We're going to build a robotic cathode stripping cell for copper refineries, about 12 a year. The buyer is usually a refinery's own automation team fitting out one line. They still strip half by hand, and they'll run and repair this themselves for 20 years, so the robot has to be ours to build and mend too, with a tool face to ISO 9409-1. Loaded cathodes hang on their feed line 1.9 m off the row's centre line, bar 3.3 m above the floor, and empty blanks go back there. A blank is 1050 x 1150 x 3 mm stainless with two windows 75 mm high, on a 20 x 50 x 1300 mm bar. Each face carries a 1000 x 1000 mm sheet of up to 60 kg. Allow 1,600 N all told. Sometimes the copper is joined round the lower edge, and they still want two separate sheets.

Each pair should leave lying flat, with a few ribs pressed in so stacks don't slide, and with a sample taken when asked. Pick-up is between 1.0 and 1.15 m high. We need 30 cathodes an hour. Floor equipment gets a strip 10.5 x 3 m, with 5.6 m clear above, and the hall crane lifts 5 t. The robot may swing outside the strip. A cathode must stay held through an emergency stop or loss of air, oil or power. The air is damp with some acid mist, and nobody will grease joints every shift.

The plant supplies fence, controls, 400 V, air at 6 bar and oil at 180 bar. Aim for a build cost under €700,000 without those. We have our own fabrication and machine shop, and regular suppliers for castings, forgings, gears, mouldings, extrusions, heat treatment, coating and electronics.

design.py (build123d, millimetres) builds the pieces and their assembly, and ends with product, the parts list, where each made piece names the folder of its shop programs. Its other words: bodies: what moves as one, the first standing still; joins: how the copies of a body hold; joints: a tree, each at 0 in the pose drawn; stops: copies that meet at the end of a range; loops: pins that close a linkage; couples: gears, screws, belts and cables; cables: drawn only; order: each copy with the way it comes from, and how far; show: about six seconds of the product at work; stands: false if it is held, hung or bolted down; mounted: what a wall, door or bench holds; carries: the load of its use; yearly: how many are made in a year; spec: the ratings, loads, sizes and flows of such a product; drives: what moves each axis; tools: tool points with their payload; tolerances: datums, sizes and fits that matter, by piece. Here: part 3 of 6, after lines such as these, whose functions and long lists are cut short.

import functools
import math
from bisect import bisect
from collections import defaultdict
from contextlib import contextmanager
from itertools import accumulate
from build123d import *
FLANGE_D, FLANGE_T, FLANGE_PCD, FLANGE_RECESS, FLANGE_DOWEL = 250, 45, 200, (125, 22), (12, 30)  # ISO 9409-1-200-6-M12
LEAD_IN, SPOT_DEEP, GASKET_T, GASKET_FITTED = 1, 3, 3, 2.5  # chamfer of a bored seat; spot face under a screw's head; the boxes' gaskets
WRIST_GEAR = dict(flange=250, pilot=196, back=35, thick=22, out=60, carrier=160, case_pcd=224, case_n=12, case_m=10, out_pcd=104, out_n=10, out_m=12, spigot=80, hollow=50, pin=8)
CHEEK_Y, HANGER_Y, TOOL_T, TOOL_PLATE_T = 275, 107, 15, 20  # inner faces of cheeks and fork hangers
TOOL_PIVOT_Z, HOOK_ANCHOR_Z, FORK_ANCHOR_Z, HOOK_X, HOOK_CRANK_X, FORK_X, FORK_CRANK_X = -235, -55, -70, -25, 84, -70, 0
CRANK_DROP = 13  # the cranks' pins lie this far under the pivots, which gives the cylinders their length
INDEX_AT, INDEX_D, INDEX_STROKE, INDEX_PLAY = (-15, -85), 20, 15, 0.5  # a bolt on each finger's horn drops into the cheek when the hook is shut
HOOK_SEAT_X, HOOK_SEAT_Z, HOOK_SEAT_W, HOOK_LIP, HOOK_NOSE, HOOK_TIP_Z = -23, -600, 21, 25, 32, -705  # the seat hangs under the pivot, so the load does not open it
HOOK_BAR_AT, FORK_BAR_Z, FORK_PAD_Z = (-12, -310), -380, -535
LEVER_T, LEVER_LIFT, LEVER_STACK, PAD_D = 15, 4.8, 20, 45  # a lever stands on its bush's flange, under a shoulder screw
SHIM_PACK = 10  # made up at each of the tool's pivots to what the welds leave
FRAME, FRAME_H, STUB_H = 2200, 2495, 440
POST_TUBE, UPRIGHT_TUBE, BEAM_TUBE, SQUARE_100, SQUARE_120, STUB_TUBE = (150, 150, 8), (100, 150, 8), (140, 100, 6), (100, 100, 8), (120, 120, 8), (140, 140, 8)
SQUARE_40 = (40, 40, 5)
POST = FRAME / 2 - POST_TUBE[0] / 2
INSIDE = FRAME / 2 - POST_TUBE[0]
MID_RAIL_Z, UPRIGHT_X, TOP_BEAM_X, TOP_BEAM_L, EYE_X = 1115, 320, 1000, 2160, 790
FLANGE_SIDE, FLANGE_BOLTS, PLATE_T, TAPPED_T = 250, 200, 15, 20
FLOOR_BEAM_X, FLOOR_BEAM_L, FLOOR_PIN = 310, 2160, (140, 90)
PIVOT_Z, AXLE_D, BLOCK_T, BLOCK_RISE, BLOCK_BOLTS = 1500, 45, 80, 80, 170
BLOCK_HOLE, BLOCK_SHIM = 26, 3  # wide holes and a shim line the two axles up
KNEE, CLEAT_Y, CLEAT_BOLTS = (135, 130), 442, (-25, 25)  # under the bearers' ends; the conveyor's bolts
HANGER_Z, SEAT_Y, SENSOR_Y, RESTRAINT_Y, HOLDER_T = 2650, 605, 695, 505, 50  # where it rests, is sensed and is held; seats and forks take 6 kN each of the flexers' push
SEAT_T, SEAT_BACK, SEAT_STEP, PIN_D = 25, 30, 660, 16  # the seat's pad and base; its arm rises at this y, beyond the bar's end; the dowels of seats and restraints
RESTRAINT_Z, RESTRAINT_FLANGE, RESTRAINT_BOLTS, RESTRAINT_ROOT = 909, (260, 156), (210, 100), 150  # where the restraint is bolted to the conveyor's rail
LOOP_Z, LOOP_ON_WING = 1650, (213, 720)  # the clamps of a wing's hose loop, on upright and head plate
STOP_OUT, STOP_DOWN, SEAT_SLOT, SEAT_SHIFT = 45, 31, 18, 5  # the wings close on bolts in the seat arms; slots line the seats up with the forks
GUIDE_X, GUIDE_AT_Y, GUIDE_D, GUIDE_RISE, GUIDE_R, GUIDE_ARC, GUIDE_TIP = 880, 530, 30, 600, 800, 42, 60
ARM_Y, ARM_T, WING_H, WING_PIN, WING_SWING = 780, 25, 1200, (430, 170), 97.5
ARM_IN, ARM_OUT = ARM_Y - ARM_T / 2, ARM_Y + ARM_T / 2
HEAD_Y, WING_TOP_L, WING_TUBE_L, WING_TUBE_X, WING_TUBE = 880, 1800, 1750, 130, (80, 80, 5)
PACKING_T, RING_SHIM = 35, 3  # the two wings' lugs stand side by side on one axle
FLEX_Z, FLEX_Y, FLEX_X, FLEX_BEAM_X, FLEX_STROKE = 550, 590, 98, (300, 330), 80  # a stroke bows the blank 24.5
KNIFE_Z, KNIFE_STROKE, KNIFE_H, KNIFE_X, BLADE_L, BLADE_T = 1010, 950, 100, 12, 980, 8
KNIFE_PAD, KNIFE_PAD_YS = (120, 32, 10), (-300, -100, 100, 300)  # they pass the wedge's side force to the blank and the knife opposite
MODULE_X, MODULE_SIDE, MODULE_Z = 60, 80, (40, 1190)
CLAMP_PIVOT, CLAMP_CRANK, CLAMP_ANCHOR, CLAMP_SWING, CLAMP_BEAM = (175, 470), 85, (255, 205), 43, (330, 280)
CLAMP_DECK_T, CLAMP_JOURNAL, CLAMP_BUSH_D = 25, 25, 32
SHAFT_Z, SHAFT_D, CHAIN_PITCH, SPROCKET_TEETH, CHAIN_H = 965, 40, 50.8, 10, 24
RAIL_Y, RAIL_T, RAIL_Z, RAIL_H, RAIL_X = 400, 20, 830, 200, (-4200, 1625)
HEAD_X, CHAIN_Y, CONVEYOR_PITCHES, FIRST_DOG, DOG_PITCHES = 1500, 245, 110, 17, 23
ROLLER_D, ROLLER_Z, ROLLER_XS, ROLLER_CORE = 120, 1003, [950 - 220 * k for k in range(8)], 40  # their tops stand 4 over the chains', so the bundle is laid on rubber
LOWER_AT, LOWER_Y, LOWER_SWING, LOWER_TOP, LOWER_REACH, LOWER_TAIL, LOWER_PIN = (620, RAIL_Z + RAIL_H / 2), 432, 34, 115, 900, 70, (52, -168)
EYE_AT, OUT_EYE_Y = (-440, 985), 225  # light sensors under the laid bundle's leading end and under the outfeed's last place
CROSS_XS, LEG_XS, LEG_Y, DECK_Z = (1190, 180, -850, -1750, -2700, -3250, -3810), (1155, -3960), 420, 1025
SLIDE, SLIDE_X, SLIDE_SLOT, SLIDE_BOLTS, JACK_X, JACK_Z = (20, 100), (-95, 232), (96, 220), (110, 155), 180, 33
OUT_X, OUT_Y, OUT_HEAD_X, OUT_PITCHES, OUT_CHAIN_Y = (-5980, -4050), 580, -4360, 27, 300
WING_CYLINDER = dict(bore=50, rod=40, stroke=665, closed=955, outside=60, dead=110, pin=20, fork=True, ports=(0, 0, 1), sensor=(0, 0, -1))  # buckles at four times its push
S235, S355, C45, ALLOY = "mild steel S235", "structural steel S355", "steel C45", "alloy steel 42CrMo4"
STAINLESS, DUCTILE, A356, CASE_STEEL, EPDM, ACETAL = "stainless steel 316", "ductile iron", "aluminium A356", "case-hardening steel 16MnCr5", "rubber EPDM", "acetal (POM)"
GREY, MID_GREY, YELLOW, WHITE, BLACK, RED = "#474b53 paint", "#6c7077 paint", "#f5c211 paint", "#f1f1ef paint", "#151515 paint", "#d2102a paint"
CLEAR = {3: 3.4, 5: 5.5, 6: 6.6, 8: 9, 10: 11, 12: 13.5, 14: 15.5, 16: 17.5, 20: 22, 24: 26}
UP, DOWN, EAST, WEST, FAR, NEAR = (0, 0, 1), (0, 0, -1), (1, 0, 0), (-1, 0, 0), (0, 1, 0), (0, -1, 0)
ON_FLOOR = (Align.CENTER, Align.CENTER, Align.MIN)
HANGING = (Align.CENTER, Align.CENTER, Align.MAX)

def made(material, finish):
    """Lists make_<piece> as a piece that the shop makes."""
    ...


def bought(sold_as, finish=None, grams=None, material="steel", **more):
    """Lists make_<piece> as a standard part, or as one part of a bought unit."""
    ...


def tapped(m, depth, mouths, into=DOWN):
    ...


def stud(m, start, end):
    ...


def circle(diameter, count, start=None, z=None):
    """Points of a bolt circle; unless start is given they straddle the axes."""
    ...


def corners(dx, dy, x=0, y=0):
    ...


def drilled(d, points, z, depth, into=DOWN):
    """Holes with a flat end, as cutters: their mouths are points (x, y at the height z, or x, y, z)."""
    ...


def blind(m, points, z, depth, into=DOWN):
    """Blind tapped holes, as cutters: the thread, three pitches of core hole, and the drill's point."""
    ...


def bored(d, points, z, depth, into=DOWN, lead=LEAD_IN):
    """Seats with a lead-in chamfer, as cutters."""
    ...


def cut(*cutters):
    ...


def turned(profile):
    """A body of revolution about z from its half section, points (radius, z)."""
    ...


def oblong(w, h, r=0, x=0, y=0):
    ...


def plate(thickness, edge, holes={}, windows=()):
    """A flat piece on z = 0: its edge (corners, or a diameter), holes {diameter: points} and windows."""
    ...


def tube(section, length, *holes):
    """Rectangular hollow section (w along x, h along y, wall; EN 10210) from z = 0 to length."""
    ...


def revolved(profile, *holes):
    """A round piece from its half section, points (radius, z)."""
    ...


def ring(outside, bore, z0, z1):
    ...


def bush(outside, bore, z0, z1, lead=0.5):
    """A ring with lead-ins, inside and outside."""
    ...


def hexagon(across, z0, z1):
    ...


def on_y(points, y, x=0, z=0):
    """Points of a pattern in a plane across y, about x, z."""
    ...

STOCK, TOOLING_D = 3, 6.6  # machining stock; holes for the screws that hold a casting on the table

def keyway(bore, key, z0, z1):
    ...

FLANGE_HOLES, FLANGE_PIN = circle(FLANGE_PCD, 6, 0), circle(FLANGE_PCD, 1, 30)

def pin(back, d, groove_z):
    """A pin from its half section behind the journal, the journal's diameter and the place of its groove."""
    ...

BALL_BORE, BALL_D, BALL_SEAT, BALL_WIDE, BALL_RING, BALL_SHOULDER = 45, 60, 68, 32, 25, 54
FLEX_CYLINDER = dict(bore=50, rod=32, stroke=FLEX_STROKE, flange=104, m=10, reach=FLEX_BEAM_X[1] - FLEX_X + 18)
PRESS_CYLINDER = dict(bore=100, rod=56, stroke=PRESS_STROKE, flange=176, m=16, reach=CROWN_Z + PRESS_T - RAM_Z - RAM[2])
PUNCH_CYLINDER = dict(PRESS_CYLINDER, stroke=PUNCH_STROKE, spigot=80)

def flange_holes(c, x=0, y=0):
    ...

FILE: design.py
def flanged_barrel(c):
    r, length = c["bore"] / 2, c["stroke"] + 1.5 * c["bore"]
    with BuildPart() as barrel:
        with BuildSketch():
            RectangleRounded(c["flange"], c["flange"], c["m"])
        extrude(amount=-2 * c["m"])
        Cylinder(1.25 * r, length, align=HANGING)
        add(drilled(1.4 * c["bore"], [(0, 0)], -length, 0.4 * c["bore"], UP) + drilled(0.4 * c["bore"], [(0, 0)], -length, 0.25 * c["bore"]))  # end cap, and the transducer's head
        if "spigot" in c:
            add(turned([(0, 0), (c["spigot"] / 2 - 0.03, 0), (c["spigot"] / 2 - 0.03, 9), (c["spigot"] / 2 - 1, 10), (0, 10)]))
        cut(drilled(CLEAR[c["m"]], flange_holes(c), 0, 2 * c["m"]), drilled(c["rod"] + 0.08, [(0, 0)], 10, 2 * r + 10), drilled(c["bore"], [(0, 0)], -1.4 * r, c["stroke"] + r))
    return barrel.part


def flanged_rod(c):
    r, back = c["bore"] / 2, -c["stroke"] - 1.2 * c["bore"]
    return turned([(0, back), (r - 0.04, back), (r - 0.04, back + r), (c["rod"] / 2, back + r), (c["rod"] / 2, c["reach"]), (0, c["reach"])])


FLEX_CYLINDER_NAME = "hydraulic cylinder 50/32 x 80, front flange, long rod with cross hole, with position transducer, 180 bar"
PRESS_CYLINDER_NAME = "hydraulic cylinder 100/56 x 150, front flange, rod tapped M20, with holding valve and position transducer, 180 bar"
PUNCH_CYLINDER_NAME = "hydraulic cylinder 100/56 x 250, front flange with spigot, rod stud M24, with holding valve and position transducer, 180 bar"
ROD_FLAT = 12


@bought(FLEX_CYLINDER_NAME, BLACK, 3900)
def make_flexer_barrel():
    return flanged_barrel(FLEX_CYLINDER)


@bought(FLEX_CYLINDER_NAME, "chrome", 2600)
def make_flexer_rod():
    reach = FLEX_CYLINDER["reach"]
    with BuildPart() as rod:
        add(flanged_rod(FLEX_CYLINDER))
        cut([Solid.make_box(10, 40, 60, Plane((x, -20, reach - 60))) for x in (ROD_FLAT, -ROD_FLAT - 10)], drilled(CLEAR[12], [(20, 0, reach - 18)], 0, 40, WEST))
    return rod.part


@bought(PRESS_CYLINDER_NAME, MID_GREY, 24000)
def make_press_barrel():
    return flanged_barrel(PRESS_CYLINDER)


@bought(PRESS_CYLINDER_NAME, "chrome", 10500, threads=tapped(20, 40, [(0, 0, PRESS_CYLINDER["reach"])]))
def make_press_rod():
    with BuildPart() as rod:
        add(flanged_rod(PRESS_CYLINDER))
        cut(drilled(20, [(0, 0)], PRESS_CYLINDER["reach"], 40))
    return rod.part


@bought(PUNCH_CYLINDER_NAME, MID_GREY, 27500)
def make_punch_barrel():
    return flanged_barrel(PUNCH_CYLINDER)


@bought(PUNCH_CYLINDER_NAME, "chrome", 12700, threads=stud(24, (0, 0, PUNCH_CYLINDER["reach"]), (0, 0, PUNCH_CYLINDER["reach"] + 28)))
def make_punch_rod():
    with BuildPart() as rod:
        add(flanged_rod(PUNCH_CYLINDER))
        add(drilled(24, [(0, 0)], PUNCH_CYLINDER["reach"], 28, UP))
    return rod.part


FORK_GRIP = 54.4
FORK_PIN = [(0, -6), (13, -6), (14, -5), (14, 0)], WING_CYLINDER["pin"], FORK_GRIP


@made(ALLOY, "zinc steel")
def make_cylinder_pin():
    return pin(*FORK_PIN)


def shoulder_screw(length, d=16):
    m, thread, head, high, key = {16: (12, 18, 24, 11, 8), 25: (20, 27, 36, 16, 12)}[d]
    r = d / 2 - 0.01
    return revolved([(0, -thread), (m / 2, -thread), (m / 2, 0), (r, 0), (r, length), (head / 2, length), (head / 2, length + high), (0, length + high)], hexagon(key, length + 0.45 * high, length + high))


@bought("shoulder screw 16 x 20, M12, ISO 7379, 12.9", "blackened steel", 80, threads=stud(12, (0, 0, -18), (0, 0, 0)))
def make_shoulder_screw():
    return shoulder_screw(LEVER_STACK)


@bought("shoulder screw 16 x 30, M12, ISO 7379, 12.9", "blackened steel", 96, threads=stud(12, (0, 0, -18), (0, 0, 0)))
def make_long_shoulder_screw():
    return shoulder_screw(LEVER_STACK + SHIM_PACK)


@bought("shoulder screw 25 x 20, M20, ISO 7379, 12.9", "blackened steel", 255, threads=stud(20, (0, 0, -27), (0, 0, 0)))
def make_clamp_pivot_screw():
    # clamping bends it with 177 Nm, 115 MPa; its shoulder would not lift before 320 Nm
    return shoulder_screw(LEVER_STACK, CLAMP_JOURNAL)


@bought("pack of shim washers 16 x 30, 0.2 to 2 thick, 10 in all", "steel", 39)
def make_shim_pack():
    return ring(30, 16.1, 0, SHIM_PACK)


def flanged_bush(bore, outside, flange):
    a, b, top = bore / 2 + 0.03, outside / 2 + 0.03, LEVER_LIFT + LEVER_T
    return revolved([(a, 0.1), (flange / 2, 0.1), (flange / 2, LEVER_LIFT), (b, LEVER_LIFT), (b, top - 0.5), (b - 0.5, top), (a + 0.5, top), (a, top - 0.5)])


@bought("flanged bronze bush 16 x 22 x 20, graphite plugged", "bronze", 45, "bronze")
def make_lever_bush():
    return flanged_bush(16, 22, 30)


@bought("flanged high-strength bronze bush 25 x 32 x 20, graphite plugged, 100 MPa", "bronze", 80, "bronze")
def make_clamp_bush():
    return flanged_bush(CLAMP_JOURNAL, CLAMP_BUSH_D, 44)


FORK_BUSH_D = 25


@bought("high-strength bronze bush 20 x 25 x 25, graphite plugged, needs no grease, 100 MPa", "bronze", 38, "bronze")
def make_fork_bush():
    return bush(FORK_BUSH_D + 0.06, WING_CYLINDER["pin"] + 0.04, 0, ARM_T)


@made(S235, YELLOW)
def make_anchor_pad():
    return plate(LEVER_STACK, PAD_D, {12: [(0, 0)]})


VALVE_HOLES, STACK_HOLES, STACK_W = [(-36, 0), (36, 0)], [(-86, 0), (86, 0)], 196


def valves(wide, xs, holes):
    """NG6 valves side by side on one ported block."""
    with BuildPart() as block:
        Box(wide, 100, 62, align=ON_FLOOR)
        with Locations([(x, 0) for x in xs]):
            Box(46, 84, 112, align=ON_FLOOR)
            with Locations((0, -72, 100), (0, 72, 100)):
                Box(30, 30, 42, align=ON_FLOOR)  # plugs
        add(drilled(44, [(x, -104, 88) for x in xs], 0, 208, FAR))  # solenoids
        cut(drilled(CLEAR[8], holes, 62, 62))
    return block.part


@bought("proportional hydraulic valve NG6 on its subplate, 24 V 30 W, 210 bar", "dark grey steel", 5200)
def make_valve_block():
    return valves(96, [0], VALVE_HOLES)


@bought("hydraulic seat valve NG6 with monitored position, on its subplate, 24 V 30 W, 210 bar", "dark grey steel", 5200)
def make_switching_valve():
    return valves(96, [0], VALVE_HOLES)


@bought("manifold with three proportional hydraulic valves NG6, 24 V 30 W each, 210 bar, two of them behind a 60 bar reducer, and a field bus node with sensor inputs", "dark grey steel", 13500)
def make_valve_stack():
    return valves(STACK_W, [-52, 0, 52], STACK_HOLES)


ISLAND_HOLES = [(0, -35), (0, 35)]
ISLAND_THREADS = tapped(8, 16, [(*p, 0) for p in ISLAND_HOLES], UP)


def island():
    with BuildPart() as box:
        Box(76, 116, 56, align=ON_FLOOR)
        with GridLocations(0, 38, 1, 3):
            Box(64, 30, 98, align=ON_FLOOR)
        cut(drilled(8, ISLAND_HOLES, 0, 16, UP))
    return box.part


@bought("air valve island on the field bus, 24 V 6 W, IP65", BLACK, 1100, "aluminium", threads=ISLAND_THREADS)
def make_valve_island():
    return island()


@bought("field bus box with six sensor inputs, 24 V 2 W, IP65", BLACK, 700, "aluminium", threads=ISLAND_THREADS)
def make_sensor_box():
    return island()


SENSOR_HOLES = [(0, -24), (0, 24)]


def block_sensor():
    with BuildPart() as sensor:
        Box(40, 70, 34, align=ON_FLOOR)
        add(drilled(14, [(0, 0)], 34, 18, UP))
        cut(drilled(CLEAR[6], SENSOR_HOLES, 34, 34))
    return sensor.part


@bought("factor 1 inductive sensor in a block housing, flush, sensing at its end, 24 V, 30 mm on all metals", BLACK, 180, "PBT-GF30")
def make_seat_sensor():
    return block_sensor()


@bought("photoelectric sensor with background suppression in a block housing, sensing at its end, 24 V, set to 60 mm, IP67", BLACK, 150, "PBT-GF30")
def make_bundle_sensor():
    return block_sensor()


HOSE_CLAMP, HOSE_CLAMP_SCREWS = (30, 50, 36), [(0, -16.5), (0, 16.5)]


@bought("hose clamp DIN 3015 for 18 mm, with cover plate", "black plastic", 70, "PA6")
def make_hose_clamp():
    with BuildPart() as clamp:
        Box(*HOSE_CLAMP, align=ON_FLOOR)
        cut(drilled(18, [(HOSE_CLAMP[0] / 2, 0, HOSE_CLAMP[2] / 2)], 0, HOSE_CLAMP[0], WEST), drilled(CLEAR[6], HOSE_CLAMP_SCREWS, HOSE_CLAMP[2], HOSE_CLAMP[2]))
    return clamp.part


@bought("eye bolt DIN580 M24, 1800 kg, steel C15E, zinc-plated", "zinc steel", 809, threads=stud(24, (0, 0, -36), (0, 0, 0)))
def make_eye_bolt():
    with BuildPart() as bolt:
        add(turned([(0, -36), (12, -36), (12, 0), (25, 0), (25, 8), (6, 18), (0, 18)]))
        with Locations(Location((0, 0, 47), (90, 0, 0))):
            Torus(35, 10)
    return bolt.part


LUG_PALM, LUG_T, LUG_END, LUG_TUBE, LUG_BARREL, LOCK_T = 13, 2, 23.5, 7.5, 11, 0.8


@bought("serrated lock washer M8, 8.4 x 13 x 0.8, stainless steel A4", "stainless steel", 0.5, STAINLESS)
def make_lock_washer():
    return ring(LUG_PALM, 8.4, 0, LOCK_T)  # without its teeth

@bought("bare ring terminal 16 mm2, M8", "tin", 4.5, "copper, tinned")
def make_earth_terminal():
    barrel, middle = Plane.YZ.offset(LUG_END - LUG_BARREL), (0, LUG_TUBE / 2)
    with BuildPart() as lug:
        with BuildSketch():
            Circle(LUG_PALM / 2)
            with Locations((LUG_PALM / 4, 0)):
                Rectangle(LUG_PALM / 2 + 0.2, LUG_PALM)
            Circle(4.2, mode=Mode.SUBTRACT)
        extrude(amount=LUG_T)
        with BuildSketch(Plane.YZ.offset(LUG_PALM / 2)), Locations((0, LUG_T / 2)):
            RectangleRounded(LUG_PALM, LUG_T, 0.2 * LUG_T)
        with BuildSketch(barrel), Locations(middle):
            RectangleRounded(LUG_TUBE, LUG_TUBE, LUG_TUBE / 2 - 0.02)
        loft()
        with BuildSketch(barrel), Locations(middle):
            Circle(LUG_TUBE / 2)
        extrude(amount=LUG_BARREL)
        cut(drilled(5.5, [(LUG_END, *middle)], 0, LUG_BARREL, WEST), drilled(1.6, [(LUG_END - LUG_BARREL + 1.3, 0)], 1.5 * LUG_TUBE, LUG_TUBE))
    return lug.part


def roller_axle(length):
    half = length / 2
    return revolved([(0, -half), (12.5, -half), (12.5, 24.1 - half), (16, 24.1 - half), (16, half - 24.1), (12.5, half - 24.1), (12.5, half), (0, half)], drilled(12, [(0, 0)], half, 26), drilled(12, [(0, 0)], -half, 26, UP))


def axle_threads(length):
    return tapped(12, 26, [(0, 0, length / 2)]) + tapped(12, 26, [(0, 0, -length / 2)], UP)


def roller_tube(d, length, grooves=()):
    """grooves: the stretches where only the core tube runs, under the chains."""
    end, r = length / 2 - 4, d / 2
    core = ROLLER_CORE / 2 if grooves else r
    skin, inner = [p for a, b in grooves for p in ((r, a), (core, a), (core, b), (r, b))], core - (3 if grooves else 5)
    return revolved([(12.54, -end), (r, -end), *skin, (r, end), (12.54, end), (12.54, end - 20), (inner, end - 20), (inner, 20 - end), (12.54, 20 - end)])


FLEX_ROLLER_L = 2 * (FLEX_Y - ROD_FLAT)
FLEX_ROLLER, CARRYING_ROLLER = "heavy-duty roller 70 x 1156 on needle bearings, 25 kN, 42CrMo4 hard-chromed, axle 25 tapped M12", "conveyor roller 120 x 800 on ball bearings, three rubber drums on a 40 tube, axle 25 tapped M12"


@bought(FLEX_ROLLER, "steel", 7000, threads=axle_threads(FLEX_ROLLER_L))
def make_flexer_axle():
    return roller_axle(FLEX_ROLLER_L)


@bought(FLEX_ROLLER, "brushed stainless steel", 10000)
def make_flexer_roller():
    return roller_tube(70, FLEX_ROLLER_L)


@bought(CARRYING_ROLLER, "steel", 4800, threads=axle_threads(2 * RAIL_Y))
def make_carrying_axle():
    return roller_axle(2 * RAIL_Y)


@bought(CARRYING_ROLLER, "#26272a paint", 11000)
def make_carrying_roller():
    return roller_tube(ROLLER_D, 2 * RAIL_Y, [(y - 35, y + 35) for y in (-CHAIN_Y, CHAIN_Y)])


# ================================================================ hook tool
ISLAND_X, ISLAND_Y, END_ISLAND, CHEEK_PORT = 66, 162, (30, -140), (-76, -130)
ISLAND_SCREWS = [(ISLAND_X + u, y) for y in (-ISLAND_Y, ISLAND_Y) for _, u in ISLAND_HOLES]
FINGER_Y, FORK_LEG_Y = (wall - SHIM_PACK - LEVER_LIFT - LEVER_T for wall in (CHEEK_Y, HANGER_Y))  # inner faces
INDEX_SCREWS, INDEX_BODY, INDEX_PISTON = [(0, -26), (0, 26)], (38, 55, 8), (32, 12, 22)  # diameter, length, flange; diameter, from and to
RING_SEAT, RING_HIGH, RING_PLAY, RING_TIGHT = 80, 8, 0.06, 0.06  # the centring ring


@made(S355, YELLOW)
def make_tool_plate():
    holes = {CLEAR[12]: FLANGE_HOLES, RING_SEAT: [(0, 0)], FLANGE_DOWEL[0]: FLANGE_PIN, CLEAR[8]: ISLAND_SCREWS}
    return plate(TOOL_PLATE_T, oblong(236, 2 * (CHEEK_Y + TOOL_T), 6), holes, [oblong(84, 100, 20, -50, y) for y in (-195, 195)])


RING_SECTION = [((RING_SEAT + RING_TIGHT) / 2 - LEAD_IN, 2 - TOOL_PLATE_T), ((RING_SEAT + RING_TIGHT) / 2, 2 + LEAD_IN - TOOL_PLATE_T), ((RING_SEAT + RING_TIGHT) / 2, 0), ((FLANGE_RECESS[0] - RING_PLAY) / 2, 0),
                ((FLANGE_RECESS[0] - RING_PLAY) / 2, RING_HIGH - LEAD_IN), ((FLANGE_RECESS[0] - RING_PLAY) / 2 - LEAD_IN, RING_HIGH)]


@made(C45, "blackened steel")
def make_centring_ring():
    way = WRIST_GEAR["hollow"] / 2
    return revolved([(way, RING_SECTION[0][1]), *RING_SECTION, (way, RING_HIGH)])


@made(S355, YELLOW)
def make_tool_cheek():
    edge = [(-112, -TOOL_PLATE_T), (-104, -150, 30), (HOOK_X - 32, -272, 25), (HOOK_X + 42, -272, 25), (112, -120, 30), (112, -TOOL_PLATE_T)]
    return plate(TOOL_T, edge, {12: [(HOOK_X, TOOL_PIVOT_Z)], 32: [CHEEK_PORT], INDEX_D + INDEX_PLAY: [INDEX_AT], CLEAR[8]: [(END_ISLAND[0], END_ISLAND[1] + v) for _, v in ISLAND_HOLES]})


@made(S355, YELLOW)
def make_fork_hanger():
    return plate(TOOL_T, [(-100, -TOOL_PLATE_T), (-100, -265, 25), (-40, -265, 25), (-30, -120, 20), (36, -90, 20), (36, -TOOL_PLATE_T)], {12: [(FORK_X, TOOL_PIVOT_Z)]})


@made(S355, YELLOW)
def make_hook_finger():
    # only the nose goes through the blank's window; the tip stays beside the blank and steadies it
    seat, tip, crank, middle = HOOK_SEAT_Z - TOOL_PIVOT_Z, HOOK_TIP_Z - TOOL_PIVOT_Z, HOOK_CRANK_X - HOOK_X, HOOK_SEAT_X - HOOK_X
    back, lip = middle + HOOK_SEAT_W / 2, middle - HOOK_SEAT_W / 2
    hook = [(back, seat + 95), (back, seat, 1), (lip, seat, 1), (lip, seat + 15), (lip - 5, seat + HOOK_LIP), (lip - 13, seat + HOOK_LIP), (lip - 13, seat - 22, 6), (middle + 2, seat - HOOK_NOSE), (middle + 2, tip, 4), (middle + 16, tip, 5)]
    x, z = INDEX_AT[0] - HOOK_X, INDEX_AT[1] - TOOL_PIVOT_Z
    horn = [(34, 24, 20), (x + 22, z + 40, 18), (x - 22, z + 40, 18), (-28, 20)]
    edge = [(-28, -30), (-3, -110), *hook, (back + 28, seat), (55, -110), (59, -30 - CRANK_DROP, 12), (crank + 19, -19 - CRANK_DROP, 16), (crank + 19, 19 - CRANK_DROP, 16), *horn]
    return plate(LEVER_T, edge, {22: [(0, 0)], 12: [(crank, -CRANK_DROP)], INDEX_D: [(x, z)], 6: [(x + u, z + v) for u, v in INDEX_SCREWS]})


INDEX_BOLT = "locking cylinder 32 x 15 with a hardened 20 mm bolt, shut by its spring and drawn by air at 6 bar, with position sensor, 20 kN in shear"


@bought(INDEX_BOLT, BLACK, 170, "aluminium")
def make_index_body():
    (d, length, flange), (bore, low, high) = INDEX_BODY, INDEX_PISTON
    with BuildPart() as body:
        add(plate(flange, oblong(d, 68, 12), {CLEAR[6]: INDEX_SCREWS}))
        Cylinder(d / 2, length, align=ON_FLOOR)
        cut(drilled(INDEX_D, [(0, 0)], low, low), drilled(bore, [(0, 0)], low, high - low + INDEX_STROKE, UP))
    return body.part


@bought(INDEX_BOLT, "bright steel", 190)
def make_index_bolt():
    (bore, low, high), r, tip = INDEX_PISTON, INDEX_D / 2 - 0.03, FINGER_Y - CHEEK_Y - INDEX_STROKE + 2
    return revolved([(0, tip), (r - 1.5, tip), (r, tip + 4), (r, low), (bore / 2 - 0.04, low), (bore / 2 - 0.04, high), (0, high)])


@made(S355, YELLOW)
def make_hook_bar():
    return tube(SQUARE_40, 2 * FINGER_Y)


@made(S355, YELLOW)
def make_fork_leg():
    crank, end = FORK_CRANK_X - FORK_X, FORK_PAD_Z - TOOL_PIVOT_Z
    return plate(LEVER_T, [(-26, 26, 20), (-26, -30), (-15, -70), (-13, end), (13, end), (15, -70), (24, -24, 10), (crank + 19, -20 - CRANK_DROP, 15), (crank + 19, 18 - CRANK_DROP, 15)], {22: [(0, 0)], 12: [(crank, -CRANK_DROP)]})


@made(S355, YELLOW)
def make_fork_bar():
    return plate(2 * FORK_LEG_Y, oblong(20, 30))


PAD_T = 20


@made(STAINLESS, "stainless steel")
def make_fork_pad():
    # shut, it presses the hanger bar to the fingers' backs and lies 2 over its top, so the bar cannot rise past the lips
    return plate(PAD_T, [(-18, 0), (-18, -12), (8, -32), (23.5, -32), (23.5, -14.5, 1), (35, -14.5), (38, -11), (38, 0)])


# ================================================================ station frame
POST_L, RAIL_TOP = FRAME_H - STUB_H - PLATE_T, FRAME_H - POST_TUBE[1] / 2
UPRIGHT_Z, VALVE_Z = MID_RAIL_Z + POST_TUBE[1] / 2, 1930
SIGN, SIGN_SCREW_XS = (-1075, -290, 2190, 2465), (-900, -340)
CAP, CAP_T, FOOT_BOLTS = (750, FRAME / 2), 25, [(892, -42), (892, 42)]
SEAT_BOLTS, SEAT_PINS, SEAT_Z, SEAT_TOP = corners(124, 64), [(-100, 0), (100, 0)], FRAME_H + SEAT_T, -2
SHELF_TOP = PIVOT_Z - BLOCK_RISE - BLOCK_SHIM
AXLE_Y, BLOCK_SCREWS = ARM_OUT + (ARM_T - BALL_WIDE) / 2, (-BLOCK_BOLTS / 2, BLOCK_BOLTS / 2)  # the axle's head lies against the first bearing
BLOCK_Y = AXLE_Y + 2 * BALL_WIDE + RING_SHIM
AXLE_PIN = [(0, -10), (27, -10), (28, -9), (28, 0)], AXLE_D, BLOCK_Y + BLOCK_T + 0.2 - AXLE_Y


@made(S235, GREY)
def make_stub_leg():
    return tube(STUB_TUBE, STUB_H - TAPPED_T)


@made(S235, GREY)
def make_stub_anchor():
    # flush in the tube's end; its M24 anchor takes the 10 kN with which the wings' cylinders lift each leg
    clear = STUB_TUBE[0] - 2 * STUB_TUBE[2]
    return plate(TAPPED_T, oblong(clear, clear, 8), {CLEAR[24]: [(0, 0)]})


@made(S235, GREY)
def make_stub_flange():
    return plate(TAPPED_T, oblong(FLANGE_SIDE, FLANGE_SIDE, 8), {16: corners(FLANGE_BOLTS, FLANGE_BOLTS), 60: [(0, 0)]})  # the anchor's nut is reached through it


@made(S235, GREY)
def make_post_flange():
    return plate(PLATE_T, oblong(FLANGE_SIDE, FLANGE_SIDE, 8), {CLEAR[16]: corners(FLANGE_BOLTS, FLANGE_BOLTS), 30: [(0, 0)]})


@made(S235, GREY)
def make_post():
    return tube(POST_TUBE, POST_L)


@made(S235, GREY)
def make_mid_rail():
    return tube(POST_TUBE, 2 * INSIDE)


@made(S235, GREY)
def make_top_rail():
    half, wall = POST_TUBE[0] / 2, POST_TUBE[2]
    return tube(POST_TUBE, 2 * INSIDE, drilled(25, [(0, half, INSIDE + x) for x in (-EYE_X, EYE_X)], 0, wall, NEAR), drilled(8, [(-half, 0, INSIDE + x) for x in SIGN_SCREW_XS], 0, wall, EAST))


@made(S235, GREY)
def make_upright():
    half, wall = UPRIGHT_TUBE[1] / 2, UPRIGHT_TUBE[2]
    return tube(UPRIGHT_TUBE, RAIL_TOP - MID_RAIL_Z - POST_TUBE[1], drilled(8, [(0, -half, VALVE_Z - UPRIGHT_Z + u) for u, _ in VALVE_HOLES], 0, wall, FAR), drilled(6, [(v, half, LOOP_Z - UPRIGHT_Z) for _, v in HOSE_CLAMP_SCREWS], 0, wall, NEAR))


@made(S235, GREY)
def make_cap_plate():
    return plate(CAP_T, oblong(CAP[1] - CAP[0] - 6, POST_TUBE[0] - 10, 6, (CAP[0] + CAP[1] - 6) / 2), {24: [(EYE_X, 0)], 16: FOOT_BOLTS})


@made(S235, GREY)
def make_top_beam():
    return tube(BEAM_TUBE, TOP_BEAM_L)


@made(S235, GREY)
def make_top_beam_foot():
    return plate(12, oblong(222, 130, 6, 976), {CLEAR[16]: FOOT_BOLTS})


@made(S235, GREY)
def make_top_beam_cap():
    return plate(5, oblong(BEAM_TUBE[0] - 4, BEAM_TUBE[1] - 4, 7))


@made(S235, GREY)
def make_bearer():
    top, wall = SQUARE_100[1] / 2, SQUARE_100[2]
    cleats, skids = [(u, top, INSIDE + s * CLEAT_Y) for u in CLEAT_BOLTS for s in (-1, 1)], [(0, top, INSIDE + s * CHAIN_Y) for s in (-1, 1)]
    return tube(SQUARE_100, 2 * INSIDE, drilled(12, cleats, 0, wall, NEAR), drilled(6, skids, 0, wall, NEAR), drilled(8, [(0, -top, INSIDE + u) for u, _ in VALVE_HOLES], 0, wall, FAR))


@made(S235, GREY)
def make_bearer_knee():
    return plate(PLATE_T, [(0, 0), (0, -KNEE[1]), (15, -KNEE[1]), (KNEE[0], -15), (KNEE[0], 0)])


@made(S235, GREY)
def make_pivot_beam():
    return tube(SQUARE_100, 2 * UPRIGHT_X - UPRIGHT_TUBE[0])


@made(S235, GREY)
def make_pivot_shelf():
    return plate(20, oblong(260, 1040 - BLOCK_Y, 6, y=-(1040 + BLOCK_Y) / 2), {20: [(x, -BLOCK_Y - BLOCK_T / 2) for x in BLOCK_SCREWS]})


@made(S235, GREY)
def make_pivot_gusset():
    # It hooks under the pivot beam, so that the wings' lift goes into the beam's bottom wall
    side, _, wall = SQUARE_100
    return plate(PLATE_T, [(0, 0), (0, -side, 1.5 * wall), (-side / 2, -side), (-side / 2, -side - wall), (15, -side - 15), (90, -15), (90, 0)])


@made(S355, MID_GREY)
def make_pivot_block():
    with BuildPart() as piece:
        add(plate(BLOCK_T, [(-112, -BLOCK_RISE), (112, -BLOCK_RISE), (112, -40), (56, -40, 6), (56, 56, 40), (-56, 56, 40), (-56, -40, 6), (-112, -40)], {AXLE_D: [(0, 0)]}))
        cut(drilled(BLOCK_HOLE, [(x, -40, BLOCK_T / 2) for x in BLOCK_SCREWS], 0, 40, NEAR), drilled(12, [(0, 56, BLOCK_T / 2)], 0, 40, NEAR))
    return piece.part


@made(STAINLESS, "stainless steel")
def make_pivot_shim():
    return plate(BLOCK_SHIM, oblong(224, BLOCK_T, 3), {BLOCK_HOLE: [(x, 0) for x in BLOCK_SCREWS]})


@bought("support washer DIN 988 45 x 55 x 3", "steel", 18)
def make_axle_shim():
    return ring(55, AXLE_D + 0.1, 0, RING_SHIM)


@made(ALLOY, "steel")
def make_wing_axle():
    return pin(*AXLE_PIN)


@made(S235, RED)
def make_sign():
    x0, x1, z0, z1 = SIGN
    return plate(3, oblong(x1 - x0, z1 - z0, 4, (x0 + x1) / 2, (z0 + z1) / 2 - RAIL_TOP), {CLEAR[8]: [(x, 0) for x in SIGN_SCREW_XS]})


@made(S235, GREY)
def make_floor_beam():
    return tube(SQUARE_120, FLOOR_BEAM_L)


@made(S235, GREY)
def make_beam_cap():
    return plate(5, oblong(SQUARE_120[0] - 4, SQUARE_120[1] - 4, 10))


@made(S235, GREY)
def make_floor_foot():
    return plate(20, oblong(260, 150, 6), {CLEAR[20]: [(-95, 0), (95, 0)]})


@made(S235, GREY)
def make_floor_lug():
    # Its heel is grouted with the beam's feet and takes the cylinder's thrust straight into the floor
    back, floor = FLOOR_BEAM_X - SQUARE_120[0] / 2 - FLOOR_PIN[0], -FLOOR_PIN[1]
    return plate(ARM_T, [(-30, floor), (50, floor), (back, -55), (back, 36), (-30, 30, 26)], {FORK_BUSH_D: [(0, 0)]})


@made(S355, GREY)
def make_seat_pad():
    return plate(SEAT_T, oblong(250, 124, 6), {16: SEAT_BOLTS + SEAT_PINS})  # gives the seat's bolts their thread


@made(S355, MID_GREY)
def make_seat_base():
    # Once the seat is lined up in its slots, two dowels go through base and pad: they take the flexers' 2.5 kNm, 13 kN each.
    return plate(SEAT_T, oblong(246, 120, 6), {PIN_D: SEAT_PINS}, [oblong(SEAT_SLOT + 2 * SEAT_SHIFT, SEAT_SLOT, 8, *p) for p in SEAT_BOLTS])


@made(S355, MID_GREY)
def make_seat_arm():
    base, end, neck = SEAT_Z + SEAT_T - HANGER_Z, -SEAT_Y - 20, -ARM_IN - 3
    edge = [(-POST - 52, base), (-POST + 52, base), (-POST + 70, base + 14), (neck, -25), (end, -25), (end, SEAT_TOP), (-SEAT_STEP, SEAT_TOP, 8), (-SEAT_STEP, SEAT_BACK, 3), (neck, SEAT_BACK), (-POST + 10, 5, 30), (-POST - 52, base + 60, 20)]
    with BuildPart() as arm:
        add(plate(HOLDER_T, edge, {12: [(-HEAD_Y - PLATE_T / 2, -STOP_DOWN)]}))
        cut(blind(6, [(v - SENSOR_Y, SEAT_BACK, HOLDER_T / 2) for _, v in SENSOR_HOLES], 0, 13, NEAR))
    return arm.part


@made(STAINLESS, "stainless steel")
def make_hanger_cradle():
    return plate(20, [(-44, -25), (44, -25), (44, 44), (34, 44), (11.5, 16), (11.5, 0, 1), (-11.5, 0, 1), (-11.5, 16), (-34, 44), (-44, 44)])


@made(S235, GREY)
def make_guide_foot():
    return plate(PLATE_T, oblong(215, 80, 8, 72))


@made(STAINLESS, "brushed stainless steel")
def make_sheet_guide():
    with BuildPart() as guide:
        with BuildLine(Plane.XZ) as path:
            Line((0, 0), (0, GUIDE_RISE))
            CenterArc((-GUIDE_R, GUIDE_RISE), GUIDE_R, 0, GUIDE_ARC)
            PolarLine((GUIDE_R * (math.cos(math.radians(GUIDE_ARC)) - 1), GUIDE_RISE + GUIDE_R * math.sin(math.radians(GUIDE_ARC))), GUIDE_TIP, 90 + GUIDE_ARC)
        with BuildSketch():
            Circle(GUIDE_D / 2)
        sweep(path=path.wire())
    return guide.part


# ================================================================ wings
MODULE_HOLES = [(MODULE_X + u, z) for u in (28, 52) for z in (MODULE_Z[0] + 18, MODULE_Z[1] - 18)]
MODULE_Y, WING_VALVE = ARM_IN - MODULE_SIDE / 2, (242, 950)
KNIFE_SCREW_ZS, PAD_Z = (75, 97), KNIFE_H - KNIFE_PAD[1] / 2
BLADE_SCREWS, PAD_SCREWS, PAD_SUNK = [(y, PAD_Z) for y in (-400, -200, 0, 200, 400)], [(-40, 0), (40, 0)], 2
ARM_EDGE, ARM_KNEE, ARM_NECK = 465, 760, (280, 1130)
LUG_TOOLING = [(70, 30), (100, 110)]
TOP_SCREW_XS, TOP_STIFFENER, CROSS_SHAFT, ENCODER_Z = (70, 215), (225, 450), (MODULE_X + MODULE_SIDE / 2, MODULE_Z[1] - 75), 1045
HAND_HOLE, ARM_COVER = (375, 400), (130, 240)  # to reach the clamp's hoses
COVER_SCREWS = [(HAND_HOLE[0], HAND_HOLE[1] + v) for v in (-100, 100)]
CLAMP_DECK = CLAMP_BEAM[1] + SQUARE_100[1] / 2 + CLAMP_DECK_T
CLAMP_PIN = (CLAMP_CRANK * math.cos(math.radians(CLAMP_SWING / 2)), CLAMP_CRANK * math.sin(math.radians(CLAMP_SWING / 2)))


@made(S355, YELLOW)
def make_wing_arm():
    edge = [(62, 24, 8), (ARM_EDGE, WING_PIN[1] - 32, 30), (ARM_EDGE, ARM_KNEE), ARM_NECK, (262, WING_H), (52, WING_H), (52, 1040, 20), (140, 960), (150, 880, 20), (292, 720, 60), (292, 420, 60), (268, 270, 40), (175, 155, 40), (52, 155, 12), (52, 48, 8)]
    with BuildPart() as arm:
        add(plate(ARM_T, edge, {FORK_BUSH_D: [WING_PIN], 10: MODULE_HOLES, 8: [(WING_VALVE[0] + u, WING_VALVE[1]) for u, _ in STACK_HOLES] + COVER_SCREWS}, [oblong(70, 80, 20, *HAND_HOLE)]))
        cut(blind(12, [(x, WING_H, ARM_T / 2) for x in TOP_SCREW_XS], 0, 28, NEAR))
    return arm.part


@made(S235, GREY)
def make_arm_cover():
    return plate(3, oblong(*ARM_COVER, 6, *HAND_HOLE), {CLEAR[8]: COVER_SCREWS})


@made(S355, YELLOW)
def make_wing_lug():
    return plate(ARM_T, [(-48, -88, 46), (206, 60, 6), (206, 150, 6), (90, 150, 10), (-48, 30, 44)], {BALL_SEAT: [(0, 0)], TOOLING_D: LUG_TOOLING})


@made(S355, YELLOW)
def make_lug_packing():
    return plate(PACKING_T, oblong(76, 66, 4, 158, 108))


@made(S355, YELLOW)
def make_arm_flange():
    return plate(12, oblong(100, ARM_KNEE - 262, 3, 50, (ARM_KNEE + 258) / 2))


ARM_SLANT = math.hypot(ARM_EDGE - ARM_NECK[0], ARM_NECK[1] - ARM_KNEE)


@made(S355, YELLOW)
def make_arm_rib():
    return plate(12, [(0, 8), (100, 8), (60, ARM_SLANT - 20), (0, ARM_SLANT - 20)])


@made(S355, YELLOW)
def make_head_plate():
    return plate(PLATE_T, [(32, 770, 6), (190, 770, 6), (190, 680, 6), (236, 680, 6), (236, 1020, 10), (264, 1060, 10), (264, WING_H), (56, WING_H), (STOP_OUT, 1185), (STOP_OUT, 1075), (32, 1060)], {20: [(150, 980), (100, 820)], 6: [(LOOP_ON_WING[0], LOOP_ON_WING[1] + v) for _, v in HOSE_CLAMP_SCREWS]})


@made(S355, YELLOW)
def make_head_spacer():
    return tube(SQUARE_100, HEAD_Y - ARM_OUT)


@made(S355, YELLOW)
def make_wing_top():
    return plate(PLATE_T, oblong(220, WING_TOP_L, 6, 160), {CLEAR[12]: [(x, y) for x in TOP_SCREW_XS for y in (-ARM_Y, ARM_Y)]})


@made(S355, YELLOW)
def make_top_stiffener():
    return tube(WING_TUBE, TOP_STIFFENER[1])


@made(S355, YELLOW)
def make_wing_tube():
    return tube(WING_TUBE, WING_TUBE_L)


@made(S355, YELLOW)
def make_wing_tube_cap():
    return plate(5, oblong(WING_TUBE[0] - 4, WING_TUBE[1] - 4, 6))


@made(S355, YELLOW)
def make_flexer_beam():
    return plate(FLEX_BEAM_X[1] - FLEX_BEAM_X[0], oblong(2 * ARM_IN, 160), {40: [(-FLEX_Y, 0), (FLEX_Y, 0)], 10: flange_holes(FLEX_CYLINDER, -FLEX_Y) + flange_holes(FLEX_CYLINDER, FLEX_Y)})


@made(S355, YELLOW)
def make_clamp_beam():
    return tube(SQUARE_100, 2 * ARM_IN)


@made(S355, YELLOW)
def make_clamp_deck():
    half = [(368, 510, 6), (140, 510, 25), (140, 420, 20), (222, 350, 20)]
    return plate(CLAMP_DECK_T, half + [(x, -y, r) for x, y, r in half[::-1]], {20: [(CLAMP_PIVOT[0], y) for y in (-CLAMP_PIVOT[1], CLAMP_PIVOT[1])]})


@made(C45, "blackened steel")
def make_clamp_lever():
    # the notch takes the sheet's side edge 3 degrees before the stroke ends; the tip stays clear of the blank
    return plate(LEVER_T, [(-165, 2, 1), (-143, 24, 2), (-121, 2, 2), (-10, -34, 20), (112, 12, 14), (92, 56, 14), (-10, 36), (-165, 62, 8)], {CLAMP_BUSH_D: [(0, 0)], 12: [CLAMP_PIN]})


KNIFE_MODULE = "pair of linear modules 80 x 950 on one cross shaft, ball guided, self-locking, each with hydraulic motor and absolute encoder, 2 x 8 kN"
KNIFE_BAR, KNIFE_BAR_Z = (2 * ARM_IN - 10, 30), (15, 109)
CARRIAGE_L, CARRIAGE_TOP, CARRIAGE_X = 120, MODULE_Z[1] - 40, KNIFE_X + KNIFE_BAR[1]


@bought(KNIFE_MODULE, MID_GREY, 19000, "aluminium")
def make_knife_module():
    with BuildPart() as module:
        add(Solid.make_box(MODULE_SIDE, MODULE_SIDE, MODULE_Z[1] - MODULE_Z[0], Plane((MODULE_X, -MODULE_SIDE / 2, MODULE_Z[0]))))
        add(drilled(76, [(MODULE_X + MODULE_SIDE, 0, CROSS_SHAFT[1])], 0, 140, EAST) + drilled(36, [(MODULE_X + MODULE_SIDE, 0, ENCODER_Z)], 0, 24, EAST))  # hydraulic motor, encoder
        run = CARRIAGE_L + KNIFE_STROKE
        cut(Solid.make_box(50, 56, run, Plane((MODULE_X + 14, -28, CARRIAGE_TOP - run))), Solid.make_box(15, 24, run, Plane((MODULE_X, -12, CARRIAGE_TOP - run))))
        cut(drilled(CLEAR[10], on_y(MODULE_HOLES, MODULE_SIDE / 2), 0, MODULE_SIDE, NEAR))
    return module.part


@bought(KNIFE_MODULE, MID_GREY, 6500)
def make_knife_cross_shaft():
    # in its guard tube; it keeps the two ends of the knife bar level
    half = MODULE_Y - MODULE_SIDE / 2
    return revolved([(0, -half), (35, -half), (35, 10 - half), (25, 10 - half), (25, half - 10), (35, half - 10), (35, half), (0, half)])


@bought(KNIFE_MODULE, "dark grey steel", 3600, threads=tapped(10, 18, [(CARRIAGE_X, 0, KNIFE_Z + z) for z in KNIFE_SCREW_ZS], EAST))
def make_knife_carriage():
    with BuildPart() as carriage:
        for x, deep, wide in ((CARRIAGE_X, MODULE_X - CARRIAGE_X - 0.5, MODULE_SIDE - 2), (MODULE_X - 1, 16, 23), (MODULE_X + 14.05, 49.9, 55.9)):
            add(Solid.make_box(deep, wide, CARRIAGE_L, Plane((x, -wide / 2, CARRIAGE_TOP - CARRIAGE_L))))
        cut(drilled(10, [(CARRIAGE_X, 0, KNIFE_Z + z) for z in KNIFE_SCREW_ZS], 0, 18, EAST))
    return carriage.part


BLADE_BEVEL, BLADE_LAND, SUNK_HEAD, PAD_SINK = 30, 0.4, 2.24 * 8, 2.24 * 6 + 2 * PAD_SUNK
PADS_SCREWS = [(y + u, PAD_Z) for y in KNIFE_PAD_YS for u, _ in PAD_SCREWS]
CARRIAGE_SCREWS = [(y, z) for y in (-MODULE_Y, MODULE_Y) for z in KNIFE_SCREW_ZS]


def wedge(length, edge, back, thick):
    """A flat bar along x whose edge at y = edge is bevelled from above."""
    with BuildPart() as bar:
        with BuildSketch(Plane.YZ):
            Polygon((edge, 0), (back, 0), (back, thick), (edge + (thick - BLADE_LAND) / math.tan(math.radians(BLADE_BEVEL)), thick), (edge, BLADE_LAND), align=None)
        extrude(amount=length / 2, both=True)
    return bar.part


@made(STAINLESS, "stainless steel")
def make_knife_bar():
    length, thick = KNIFE_BAR
    with BuildPart() as bar:
        add(wedge(length, *KNIFE_BAR_Z, thick))  # the sheet rides on from the blade's bevel over this one
        cut(drilled(8, BLADE_SCREWS, thick, thick), drilled(CLEAR[10], CARRIAGE_SCREWS, thick, thick), blind(6, PADS_SCREWS, 0, 14, UP))
    return bar.part


@made("stainless steel 420", "stainless steel")
def make_knife_blade():
    with BuildPart() as blade:
        add(wedge(BLADE_L, 0, KNIFE_H, BLADE_T))
        with BuildSketch(), Locations([(y, KNIFE_H) for y in KNIFE_PAD_YS]):
            RectangleRounded(KNIFE_PAD[0] + 4, 2 * KNIFE_PAD[1] + 4, 8)
        extrude(amount=BLADE_T, mode=Mode.SUBTRACT)
        with Locations(Plane.XY.rotated((0, 180, 0))), Locations(*BLADE_SCREWS):
            CounterSinkHole(CLEAR[8] / 2, SUNK_HEAD / 2, counter_sink_angle=90)
    return blade.part


@made(ACETAL, "white plastic")
def make_knife_pad():
    # stands 2 proud of the blade's back and slides on the blank; the screws' heads lie 2 under its face
    long, high, thick = KNIFE_PAD
    with BuildPart() as slider:
        add(plate(thick, oblong(long, high, 6)))
        with Locations(Plane.XY.rotated((0, 180, 0))), Locations(*PAD_SCREWS):
            CounterSinkHole(CLEAR[6] / 2, PAD_SINK / 2, counter_sink_angle=90)
    return slider.part


# ================================================================ conveyor and outfeed
CHAIN_R = CHAIN_PITCH / 2 / math.sin(math.pi / SPROCKET_TEETH)
TAIL_X, OUT_TAIL_X = HEAD_X - CONVEYOR_PITCHES * CHAIN_PITCH, OUT_HEAD_X - OUT_PITCHES * CHAIN_PITCH
BEARING_BOLTS, KEY, SPROCKET_KEY_L, GEAR_KEY_L, HUB_L, GEARBOX_W = (-72, 72), (12, 8), 45, 100, 50, 120  # flange as UCFL208; DIN 6885
LOWER_KEY_L, LOWER_OUT = 28, LOWER_Y + ARM_T
GUARD_BOLTS = [(1300, 880), (1590, 860)]
OUT_INSIDE = OUT_Y - SQUARE_120[0] / 2
CONVEYOR_GEARBOX_Y, OUT_GEARBOX_Y = 100, -402
CONVEYOR_DROP, OUT_DROP = 260, 175  # the motors hang below the shafts
TORQUE_Z, BUFFER, TORQUE_HOLE = -150, (60, 10), 20  # a gearmotor rides on its shaft; one bolt between two buffers takes its torque
TORQUE_X = 100 + BUFFER[1]


def chain(pitches, dogs=()):
    """A strand round a sprocket at the origin and another toward -x."""
    span = pitches * CHAIN_PITCH
    turn = [Vector(0, CHAIN_R).rotate(Axis.Z, -k * 360 / SPROCKET_TEETH) for k in range(1, SPROCKET_TEETH // 2)]
    pins = [(-k * CHAIN_PITCH, y) for k in range(pitches + 1) for y in (CHAIN_R, -CHAIN_R)] + [(p.X, p.Y) for p in turn] + [(-span - p.X, p.Y) for p in turn]
    with BuildPart() as loop:
        for z in (-14, 9):
            with BuildSketch(Plane.XY.offset(z)):
                with Locations((-span / 2, 0)):
                    SlotCenterToCenter(span, 2 * CHAIN_R + CHAIN_H)
                    SlotCenterToCenter(span, 2 * CHAIN_R - CHAIN_H, mode=Mode.SUBTRACT)
            extrude(amount=5)
        add(drilled(16, pins, 10, 20))
        if dogs:
            add([Solid.make_box(40, 28, 28, Plane((x - 20, y * (CHAIN_R + CHAIN_H / 2 + 13) - 14, -14))) for x, y in dogs])
    return loop.part


@bought("roller conveyor chain, pitch 50.8, 230 pitches, with ten driving dogs", "#6f6a5c steel", 31000)
def make_conveyor_chain():
    back = 2 * CONVEYOR_PITCHES + SPROCKET_TEETH // 2  # pitches from the head's top round to its bottom
    return chain(CONVEYOR_PITCHES, [(-k * CHAIN_PITCH, 1) if k < CONVEYOR_PITCHES else ((k - back) * CHAIN_PITCH, -1) for k in range(FIRST_DOG, back, DOG_PITCHES)])


@bought("roller conveyor chain, pitch 50.8, 64 pitches, stainless", "stainless steel", 8350, "stainless steel 304")
def make_outfeed_chain():
    return chain(OUT_PITCHES)


@bought("sprocket, pitch 50.8, 10 teeth, bore 40, keyway 12", "dark grey steel", 3000, threads=tapped(10, 16, [(0, -36, 26)], FAR))
def make_sprocket():
    with BuildPart() as wheel:
        with BuildSketch(Plane.XY.offset(-7)):
            Circle(CHAIN_R + 4)
            with PolarLocations(CHAIN_R, SPROCKET_TEETH, 90):
                Circle(8.05, mode=Mode.SUBTRACT)
            with PolarLocations(CHAIN_R + 9, SPROCKET_TEETH, 90):
                Circle(14, mode=Mode.SUBTRACT)
        extrude(amount=14)
        Cylinder(36, HUB_L - 7, align=ON_FLOOR)
        cut(bored(SHAFT_D + 0.04, [(0, 0)], HUB_L - 7, HUB_L), Rot(0, 0, 90) * keyway(SHAFT_D, KEY[0], -7, HUB_L), drilled(10, [(0, -36, 26)], 0, 20, FAR))
    return wheel.part


def parallel_key(length):
    return plate(KEY[1], oblong(KEY[0] - 0.02, length - 0.02, KEY[0] / 2 - 0.02))


@bought("parallel key DIN 6885 A 12 x 8 x 45", "steel", 32)
def make_sprocket_key():
    return parallel_key(SPROCKET_KEY_L)


@bought("parallel key DIN 6885 A 12 x 8 x 28", "steel", 19)
def make_lowering_key():
    return parallel_key(LOWER_KEY_L)


@bought("parallel key DIN 6885 A 12 x 8 x 100", "steel", 73)
def make_gear_key():
    return parallel_key(GEAR_KEY_L)


SHAFT_CHAMFER = 1.5


def key_places(chain_y, *gearbox):
    """Middle and length of each keyway: the sprockets', then the gearmotor's."""
    return [(-chain_y + 18, SPROCKET_KEY_L), (chain_y - 18, SPROCKET_KEY_L), *((y, GEAR_KEY_L) for y in gearbox)]


def shaft(length, keys):
    with BuildPart() as bar:
        Cylinder(SHAFT_D / 2, length, rotation=(90, 0, 0))
        chamfer(bar.edges().filter_by(GeomType.CIRCLE), SHAFT_CHAMFER)
        with BuildSketch(Plane.XY.offset(SHAFT_D / 2 - 5)):
            for y, long in keys:
                with Locations((0, y)):
                    SlotOverall(long, KEY[0], rotation=90)
        extrude(amount=6, mode=Mode.SUBTRACT)
    return bar.part


SHAFTS = {"Conveyor head shaft": (2 * RAIL_Y - 6, key_places(CHAIN_Y, CONVEYOR_GEARBOX_Y)), "Conveyor tail shaft": (2 * (RAIL_Y - SLIDE[0]) - 6, key_places(CHAIN_Y)),
          "Outfeed head shaft": (2 * OUT_INSIDE - 6, key_places(OUT_CHAIN_Y, OUT_GEARBOX_Y)), "Outfeed tail shaft": (2 * (OUT_INSIDE - SLIDE[0]) - 6, key_places(OUT_CHAIN_Y)),
          "Lowering shaft": (2 * LOWER_OUT + 20, [(s * (LOWER_Y + LOWER_KEY_L / 2), LOWER_KEY_L) for s in (-1, 1)])}


@made(C45, "steel")
def make_conveyor_head_shaft():
    return shaft(*SHAFTS["Conveyor head shaft"])


@made(C45, "steel")
def make_conveyor_tail_shaft():
    return shaft(*SHAFTS["Conveyor tail shaft"])


@made(C45, "steel")
def make_outfeed_head_shaft():
    return shaft(*SHAFTS["Outfeed head shaft"])


@made(C45, "steel")
def make_outfeed_tail_shaft():
    return shaft(*SHAFTS["Outfeed tail shaft"])


@made(C45, "steel")
def make_lowering_shaft():
    return shaft(*SHAFTS["Lowering shaft"])  # keeps the two arms level


BEARING_UNIT = "two-bolt flange bearing, bore 40, 29.6 kN, inner ring tapped for two grub screws"
GRUB_Z, GRUB_WAYS, HUB_COLLAR = 43.2, circle(2, 3, 20, 0)[::2], 18

BEARING_FLANGE, BEARING_MIDDLE, BEARING_BALL, BEARING_RIM, BEARING_WIDE = 15, 21, 80, 51.8, 21


@bought(BEARING_UNIT, GREY, 980, "cast iron")
def make_bearing_housing():
    with BuildPart() as housing:
        with BuildSketch():
            Circle(50)
            with Locations([(x, 0) for x in BEARING_BOLTS]):
                Circle(15.5)
            make_hull()
        extrude(amount=BEARING_FLANGE)
        fillet(housing.edges().group_by(Axis.Z)[-1], 1.5)
        with Locations((0, 0, BEARING_FLANGE)):
            Cone(48, 46, 21, align=ON_FLOOR)
        with Locations(Pos(0, 0, 26.5) * Rot(0, 0, -50) * Rot(0, 90, 0)):  # grease nipple
            Cylinder(3.5, 54, align=ON_FLOOR)
            Cylinder(2.2, 58, align=ON_FLOOR)
        with Locations((0, 0, BEARING_MIDDLE)):
            Sphere(BEARING_BALL / 2 + 0.05, mode=Mode.SUBTRACT)
        Box(BEARING_BALL + 0.1, BEARING_WIDE + 0.6, BEARING_MIDDLE, align=ON_FLOOR, mode=Mode.SUBTRACT)  # the insert goes in here, on edge
        Cylinder(43, 0.7 * BEARING_FLANGE, mode=Mode.SUBTRACT)
        cut(drilled(16, [(x, 0) for x in BEARING_BOLTS], 22.5, 45))
    return housing.part


@bought(BEARING_UNIT, "bright steel", 341, "bearing steel 100Cr6 with rubber seals")
def make_bearing_outer_ring():
    with BuildPart() as outer:
        with Locations((0, 0, BEARING_MIDDLE)):
            Sphere(BEARING_BALL / 2)
            Cylinder(BEARING_BALL, BEARING_WIDE, mode=Mode.INTERSECT)
            Cylinder(BEARING_RIM / 2 + 0.05, BEARING_WIDE, mode=Mode.SUBTRACT)
        with Locations([(0, 0, BEARING_MIDDLE + s * BEARING_WIDE / 2) for s in (-1, 1)]):
            Cylinder(0.2 * BEARING_RIM + 0.3 * BEARING_BALL, 2.4, mode=Mode.SUBTRACT)
    return outer.part


def grub_hole(outward, z, outside):
    """The mouth of a tapped hole across a hub's wall, the wall, and the way in."""
    return tuple(Vector(outward) * outside / 2 + Vector(0, 0, z)), (outside - SHAFT_D) / 2, tuple(-Vector(outward))


RING_GRUBS, HUB_GRUB = [grub_hole(way, GRUB_Z, BEARING_RIM) for way in GRUB_WAYS], grub_hole(NEAR, -HUB_COLLAR / 2, 60)


def grub_threads(*holes):
    return [thread for mouth, wall, into in holes for thread in tapped(8, wall, [mouth], into)]


@bought(BEARING_UNIT, "bright steel", 279, "bearing steel 100Cr6", threads=grub_threads(*RING_GRUBS))
def make_bearing_inner_ring():
    with BuildPart() as inner:
        with Locations((0, 0, 2)):
            Cylinder(BEARING_RIM / 2, 49.2, align=ON_FLOOR)
        chamfer(inner.edges().filter_by(GeomType.CIRCLE), 0.6)
        Cylinder(SHAFT_D / 2 + 0.015, 150, mode=Mode.SUBTRACT)
        cut(*(drilled(8, [mouth], 0, wall + 2, into) for mouth, wall, into in RING_GRUBS))
    return inner.part


def gearmotor(drop, length):
    with BuildPart() as unit:
        add(plate(GEARBOX_W, oblong(200, drop + 170, 30, y=-drop / 2 - 20)))
        add(Pos(0, -drop) * turned([(0, GEARBOX_W), (100, GEARBOX_W), (100, GEARBOX_W + 16), (90, GEARBOX_W + 16), (90, length - 110), (99, length - 110), (99, length - 16), (83, length), (0, length)]))
        add(Solid.make_box(70, 110, 120, Plane((-150, -drop - 55, GEARBOX_W + 60))))  # terminal box
        cut(turned([(0, 0), (30.04, 0), (30.04, 30), (40, 30), (40, 90), (30.04, 90), (30.04, GEARBOX_W), (0, GEARBOX_W)]), drilled(12, [(100, TORQUE_Z, GEARBOX_W / 2)], 0, 24, WEST))
    return unit.part


def hollow_shaft():
    bore, (mouth, wall, into) = SHAFT_D / 2 + 0.015, HUB_GRUB
    return revolved([(bore, -HUB_COLLAR), (30, -HUB_COLLAR), (30, 30.1), (38, 30.1), (38, 89.9), (30, 89.9), (30, GEARBOX_W), (bore, GEARBOX_W)], Rot(0, 0, 90) * keyway(SHAFT_D, KEY[0], -HUB_COLLAR, GEARBOX_W), drilled(8, [mouth], 0, wall + 2, into))


CONVEYOR_DRIVE, OUTFEED_DRIVE = "parallel-shaft geared motor with brake and absolute encoder, 400 V 2.2 kW, 58 rpm, 360 Nm, hollow shaft 40 with keyway and grub screw", "parallel-shaft geared motor with brake and absolute encoder, 400 V 1.5 kW, 58 rpm, 245 Nm, hollow shaft 40 with keyway and grub screw"
MOUNT_THREADS = tapped(12, 24, [(100, TORQUE_Z, GEARBOX_W / 2)], WEST)


@bought(CONVEYOR_DRIVE, GREY, 58000, "cast iron", threads=MOUNT_THREADS)
def make_conveyor_gearmotor():
    return gearmotor(CONVEYOR_DROP, 520)


@bought(CONVEYOR_DRIVE, "steel", 2300, threads=grub_threads(HUB_GRUB))
def make_conveyor_gear_hub():
    return hollow_shaft()


@bought(OUTFEED_DRIVE, GREY, 56000, "cast iron", threads=MOUNT_THREADS)
def make_outfeed_gearmotor():
    return gearmotor(OUT_DROP, 760)


@bought(OUTFEED_DRIVE, "steel", 2300, threads=grub_threads(HUB_GRUB))
def make_outfeed_gear_hub():
    return hollow_shaft()


@bought("rubber buffer disc 60 x 13 x 10, 70 Shore A", "black rubber", 33, "rubber NBR")
def make_torque_buffer():
    return ring(BUFFER[0], 13, 0, BUFFER[1])


@bought("large or penny washer ISO7093 M12, 37 x 3, stainless steel A4", "stainless steel", 22.6, STAINLESS)
def make_large_washer():
    return ring(37, 13, 0, 3)


@made(S235, GREY)
def make_take_up_slide():
    slot = oblong(SLIDE_SLOT[1] - SLIDE_SLOT[0], CLEAR[14], 7, sum(SLIDE_SLOT) / 2)
    return plate(SLIDE[0], oblong(SLIDE_X[1] - SLIDE_X[0], SLIDE[1], 6, sum(SLIDE_X) / 2), {14: [(u, 0) for u in BEARING_BOLTS]}, [slot])


JACK_LUG = (40, SLIDE[1] - 2 * JACK_Z)


@made(S235, GREY)
def make_jack_lug():
    return plate(TAPPED_T, oblong(*JACK_LUG), {16: [(0, 0)]})


CROSS_BAR, CLEAT, SHAFT_WAY = (40, 60), (100, 40), SHAFT_D + 4
FLANGE_PINS = [(s * RESTRAINT_BOLTS[0] / 2, 0) for s in (-1, 1)]
CROSS_Z, STRIP_T, DECK_SCREW_Y = DECK_Z - CROSS_BAR[1] / 2, 10, 190


@made(S235, GREY)
def make_conveyor_rail():
    bearings = [(HEAD_X + u, SHAFT_Z) for u in BEARING_BOLTS] + [(TAIL_X + u, SHAFT_Z) for u in SLIDE_BOLTS]
    restraint = [(20, corners(*RESTRAINT_BOLTS, 0, RESTRAINT_Z)), (PIN_D, [(x, RESTRAINT_Z) for x, _ in FLANGE_PINS])]
    bearings += [(LOWER_AT[0], LOWER_AT[1] + v) for v in BEARING_BOLTS]
    lowering = [(SHAFT_WAY, [LOWER_AT]), (6, [(EYE_AT[0], EYE_AT[1] + v) for _, v in SENSOR_HOLES])]
    with BuildPart() as rail:
        Box(RAIL_X[1] - RAIL_X[0], RAIL_H, RAIL_T, align=(Align.MIN, Align.MIN, Align.MIN))
        for d, points in ((CLEAR[12], [(x, ROLLER_Z) for x in ROLLER_XS]), (CLEAR[16], [(x, CROSS_Z) for x in CROSS_XS]), (14, bearings), (10, GUARD_BOLTS), *restraint, *lowering):
            cut(drilled(d, [(x - RAIL_X[0], z - RAIL_Z) for x, z in points], RAIL_T, RAIL_T))
    return rail.part


@made(S235, GREY)
def make_rail_cleat():
    return plate(TAPPED_T, oblong(*CLEAT, y=RAIL_Y + RAIL_T + CLEAT[1] / 2), {CLEAR[12]: [(u, CLEAT_Y) for u in CLEAT_BOLTS]})


CROSS_HOLES = [("tap", 16, [(0, 0, 0)], UP, 30), ("tap", 16, [(0, 0, 2 * RAIL_Y)], DOWN, 30), ("tap", 6, [(0, CROSS_BAR[1] / 2, RAIL_Y + s * y) for s in (-1, 1) for y in (DECK_SCREW_Y, CHAIN_Y)], NEAR, 16)]
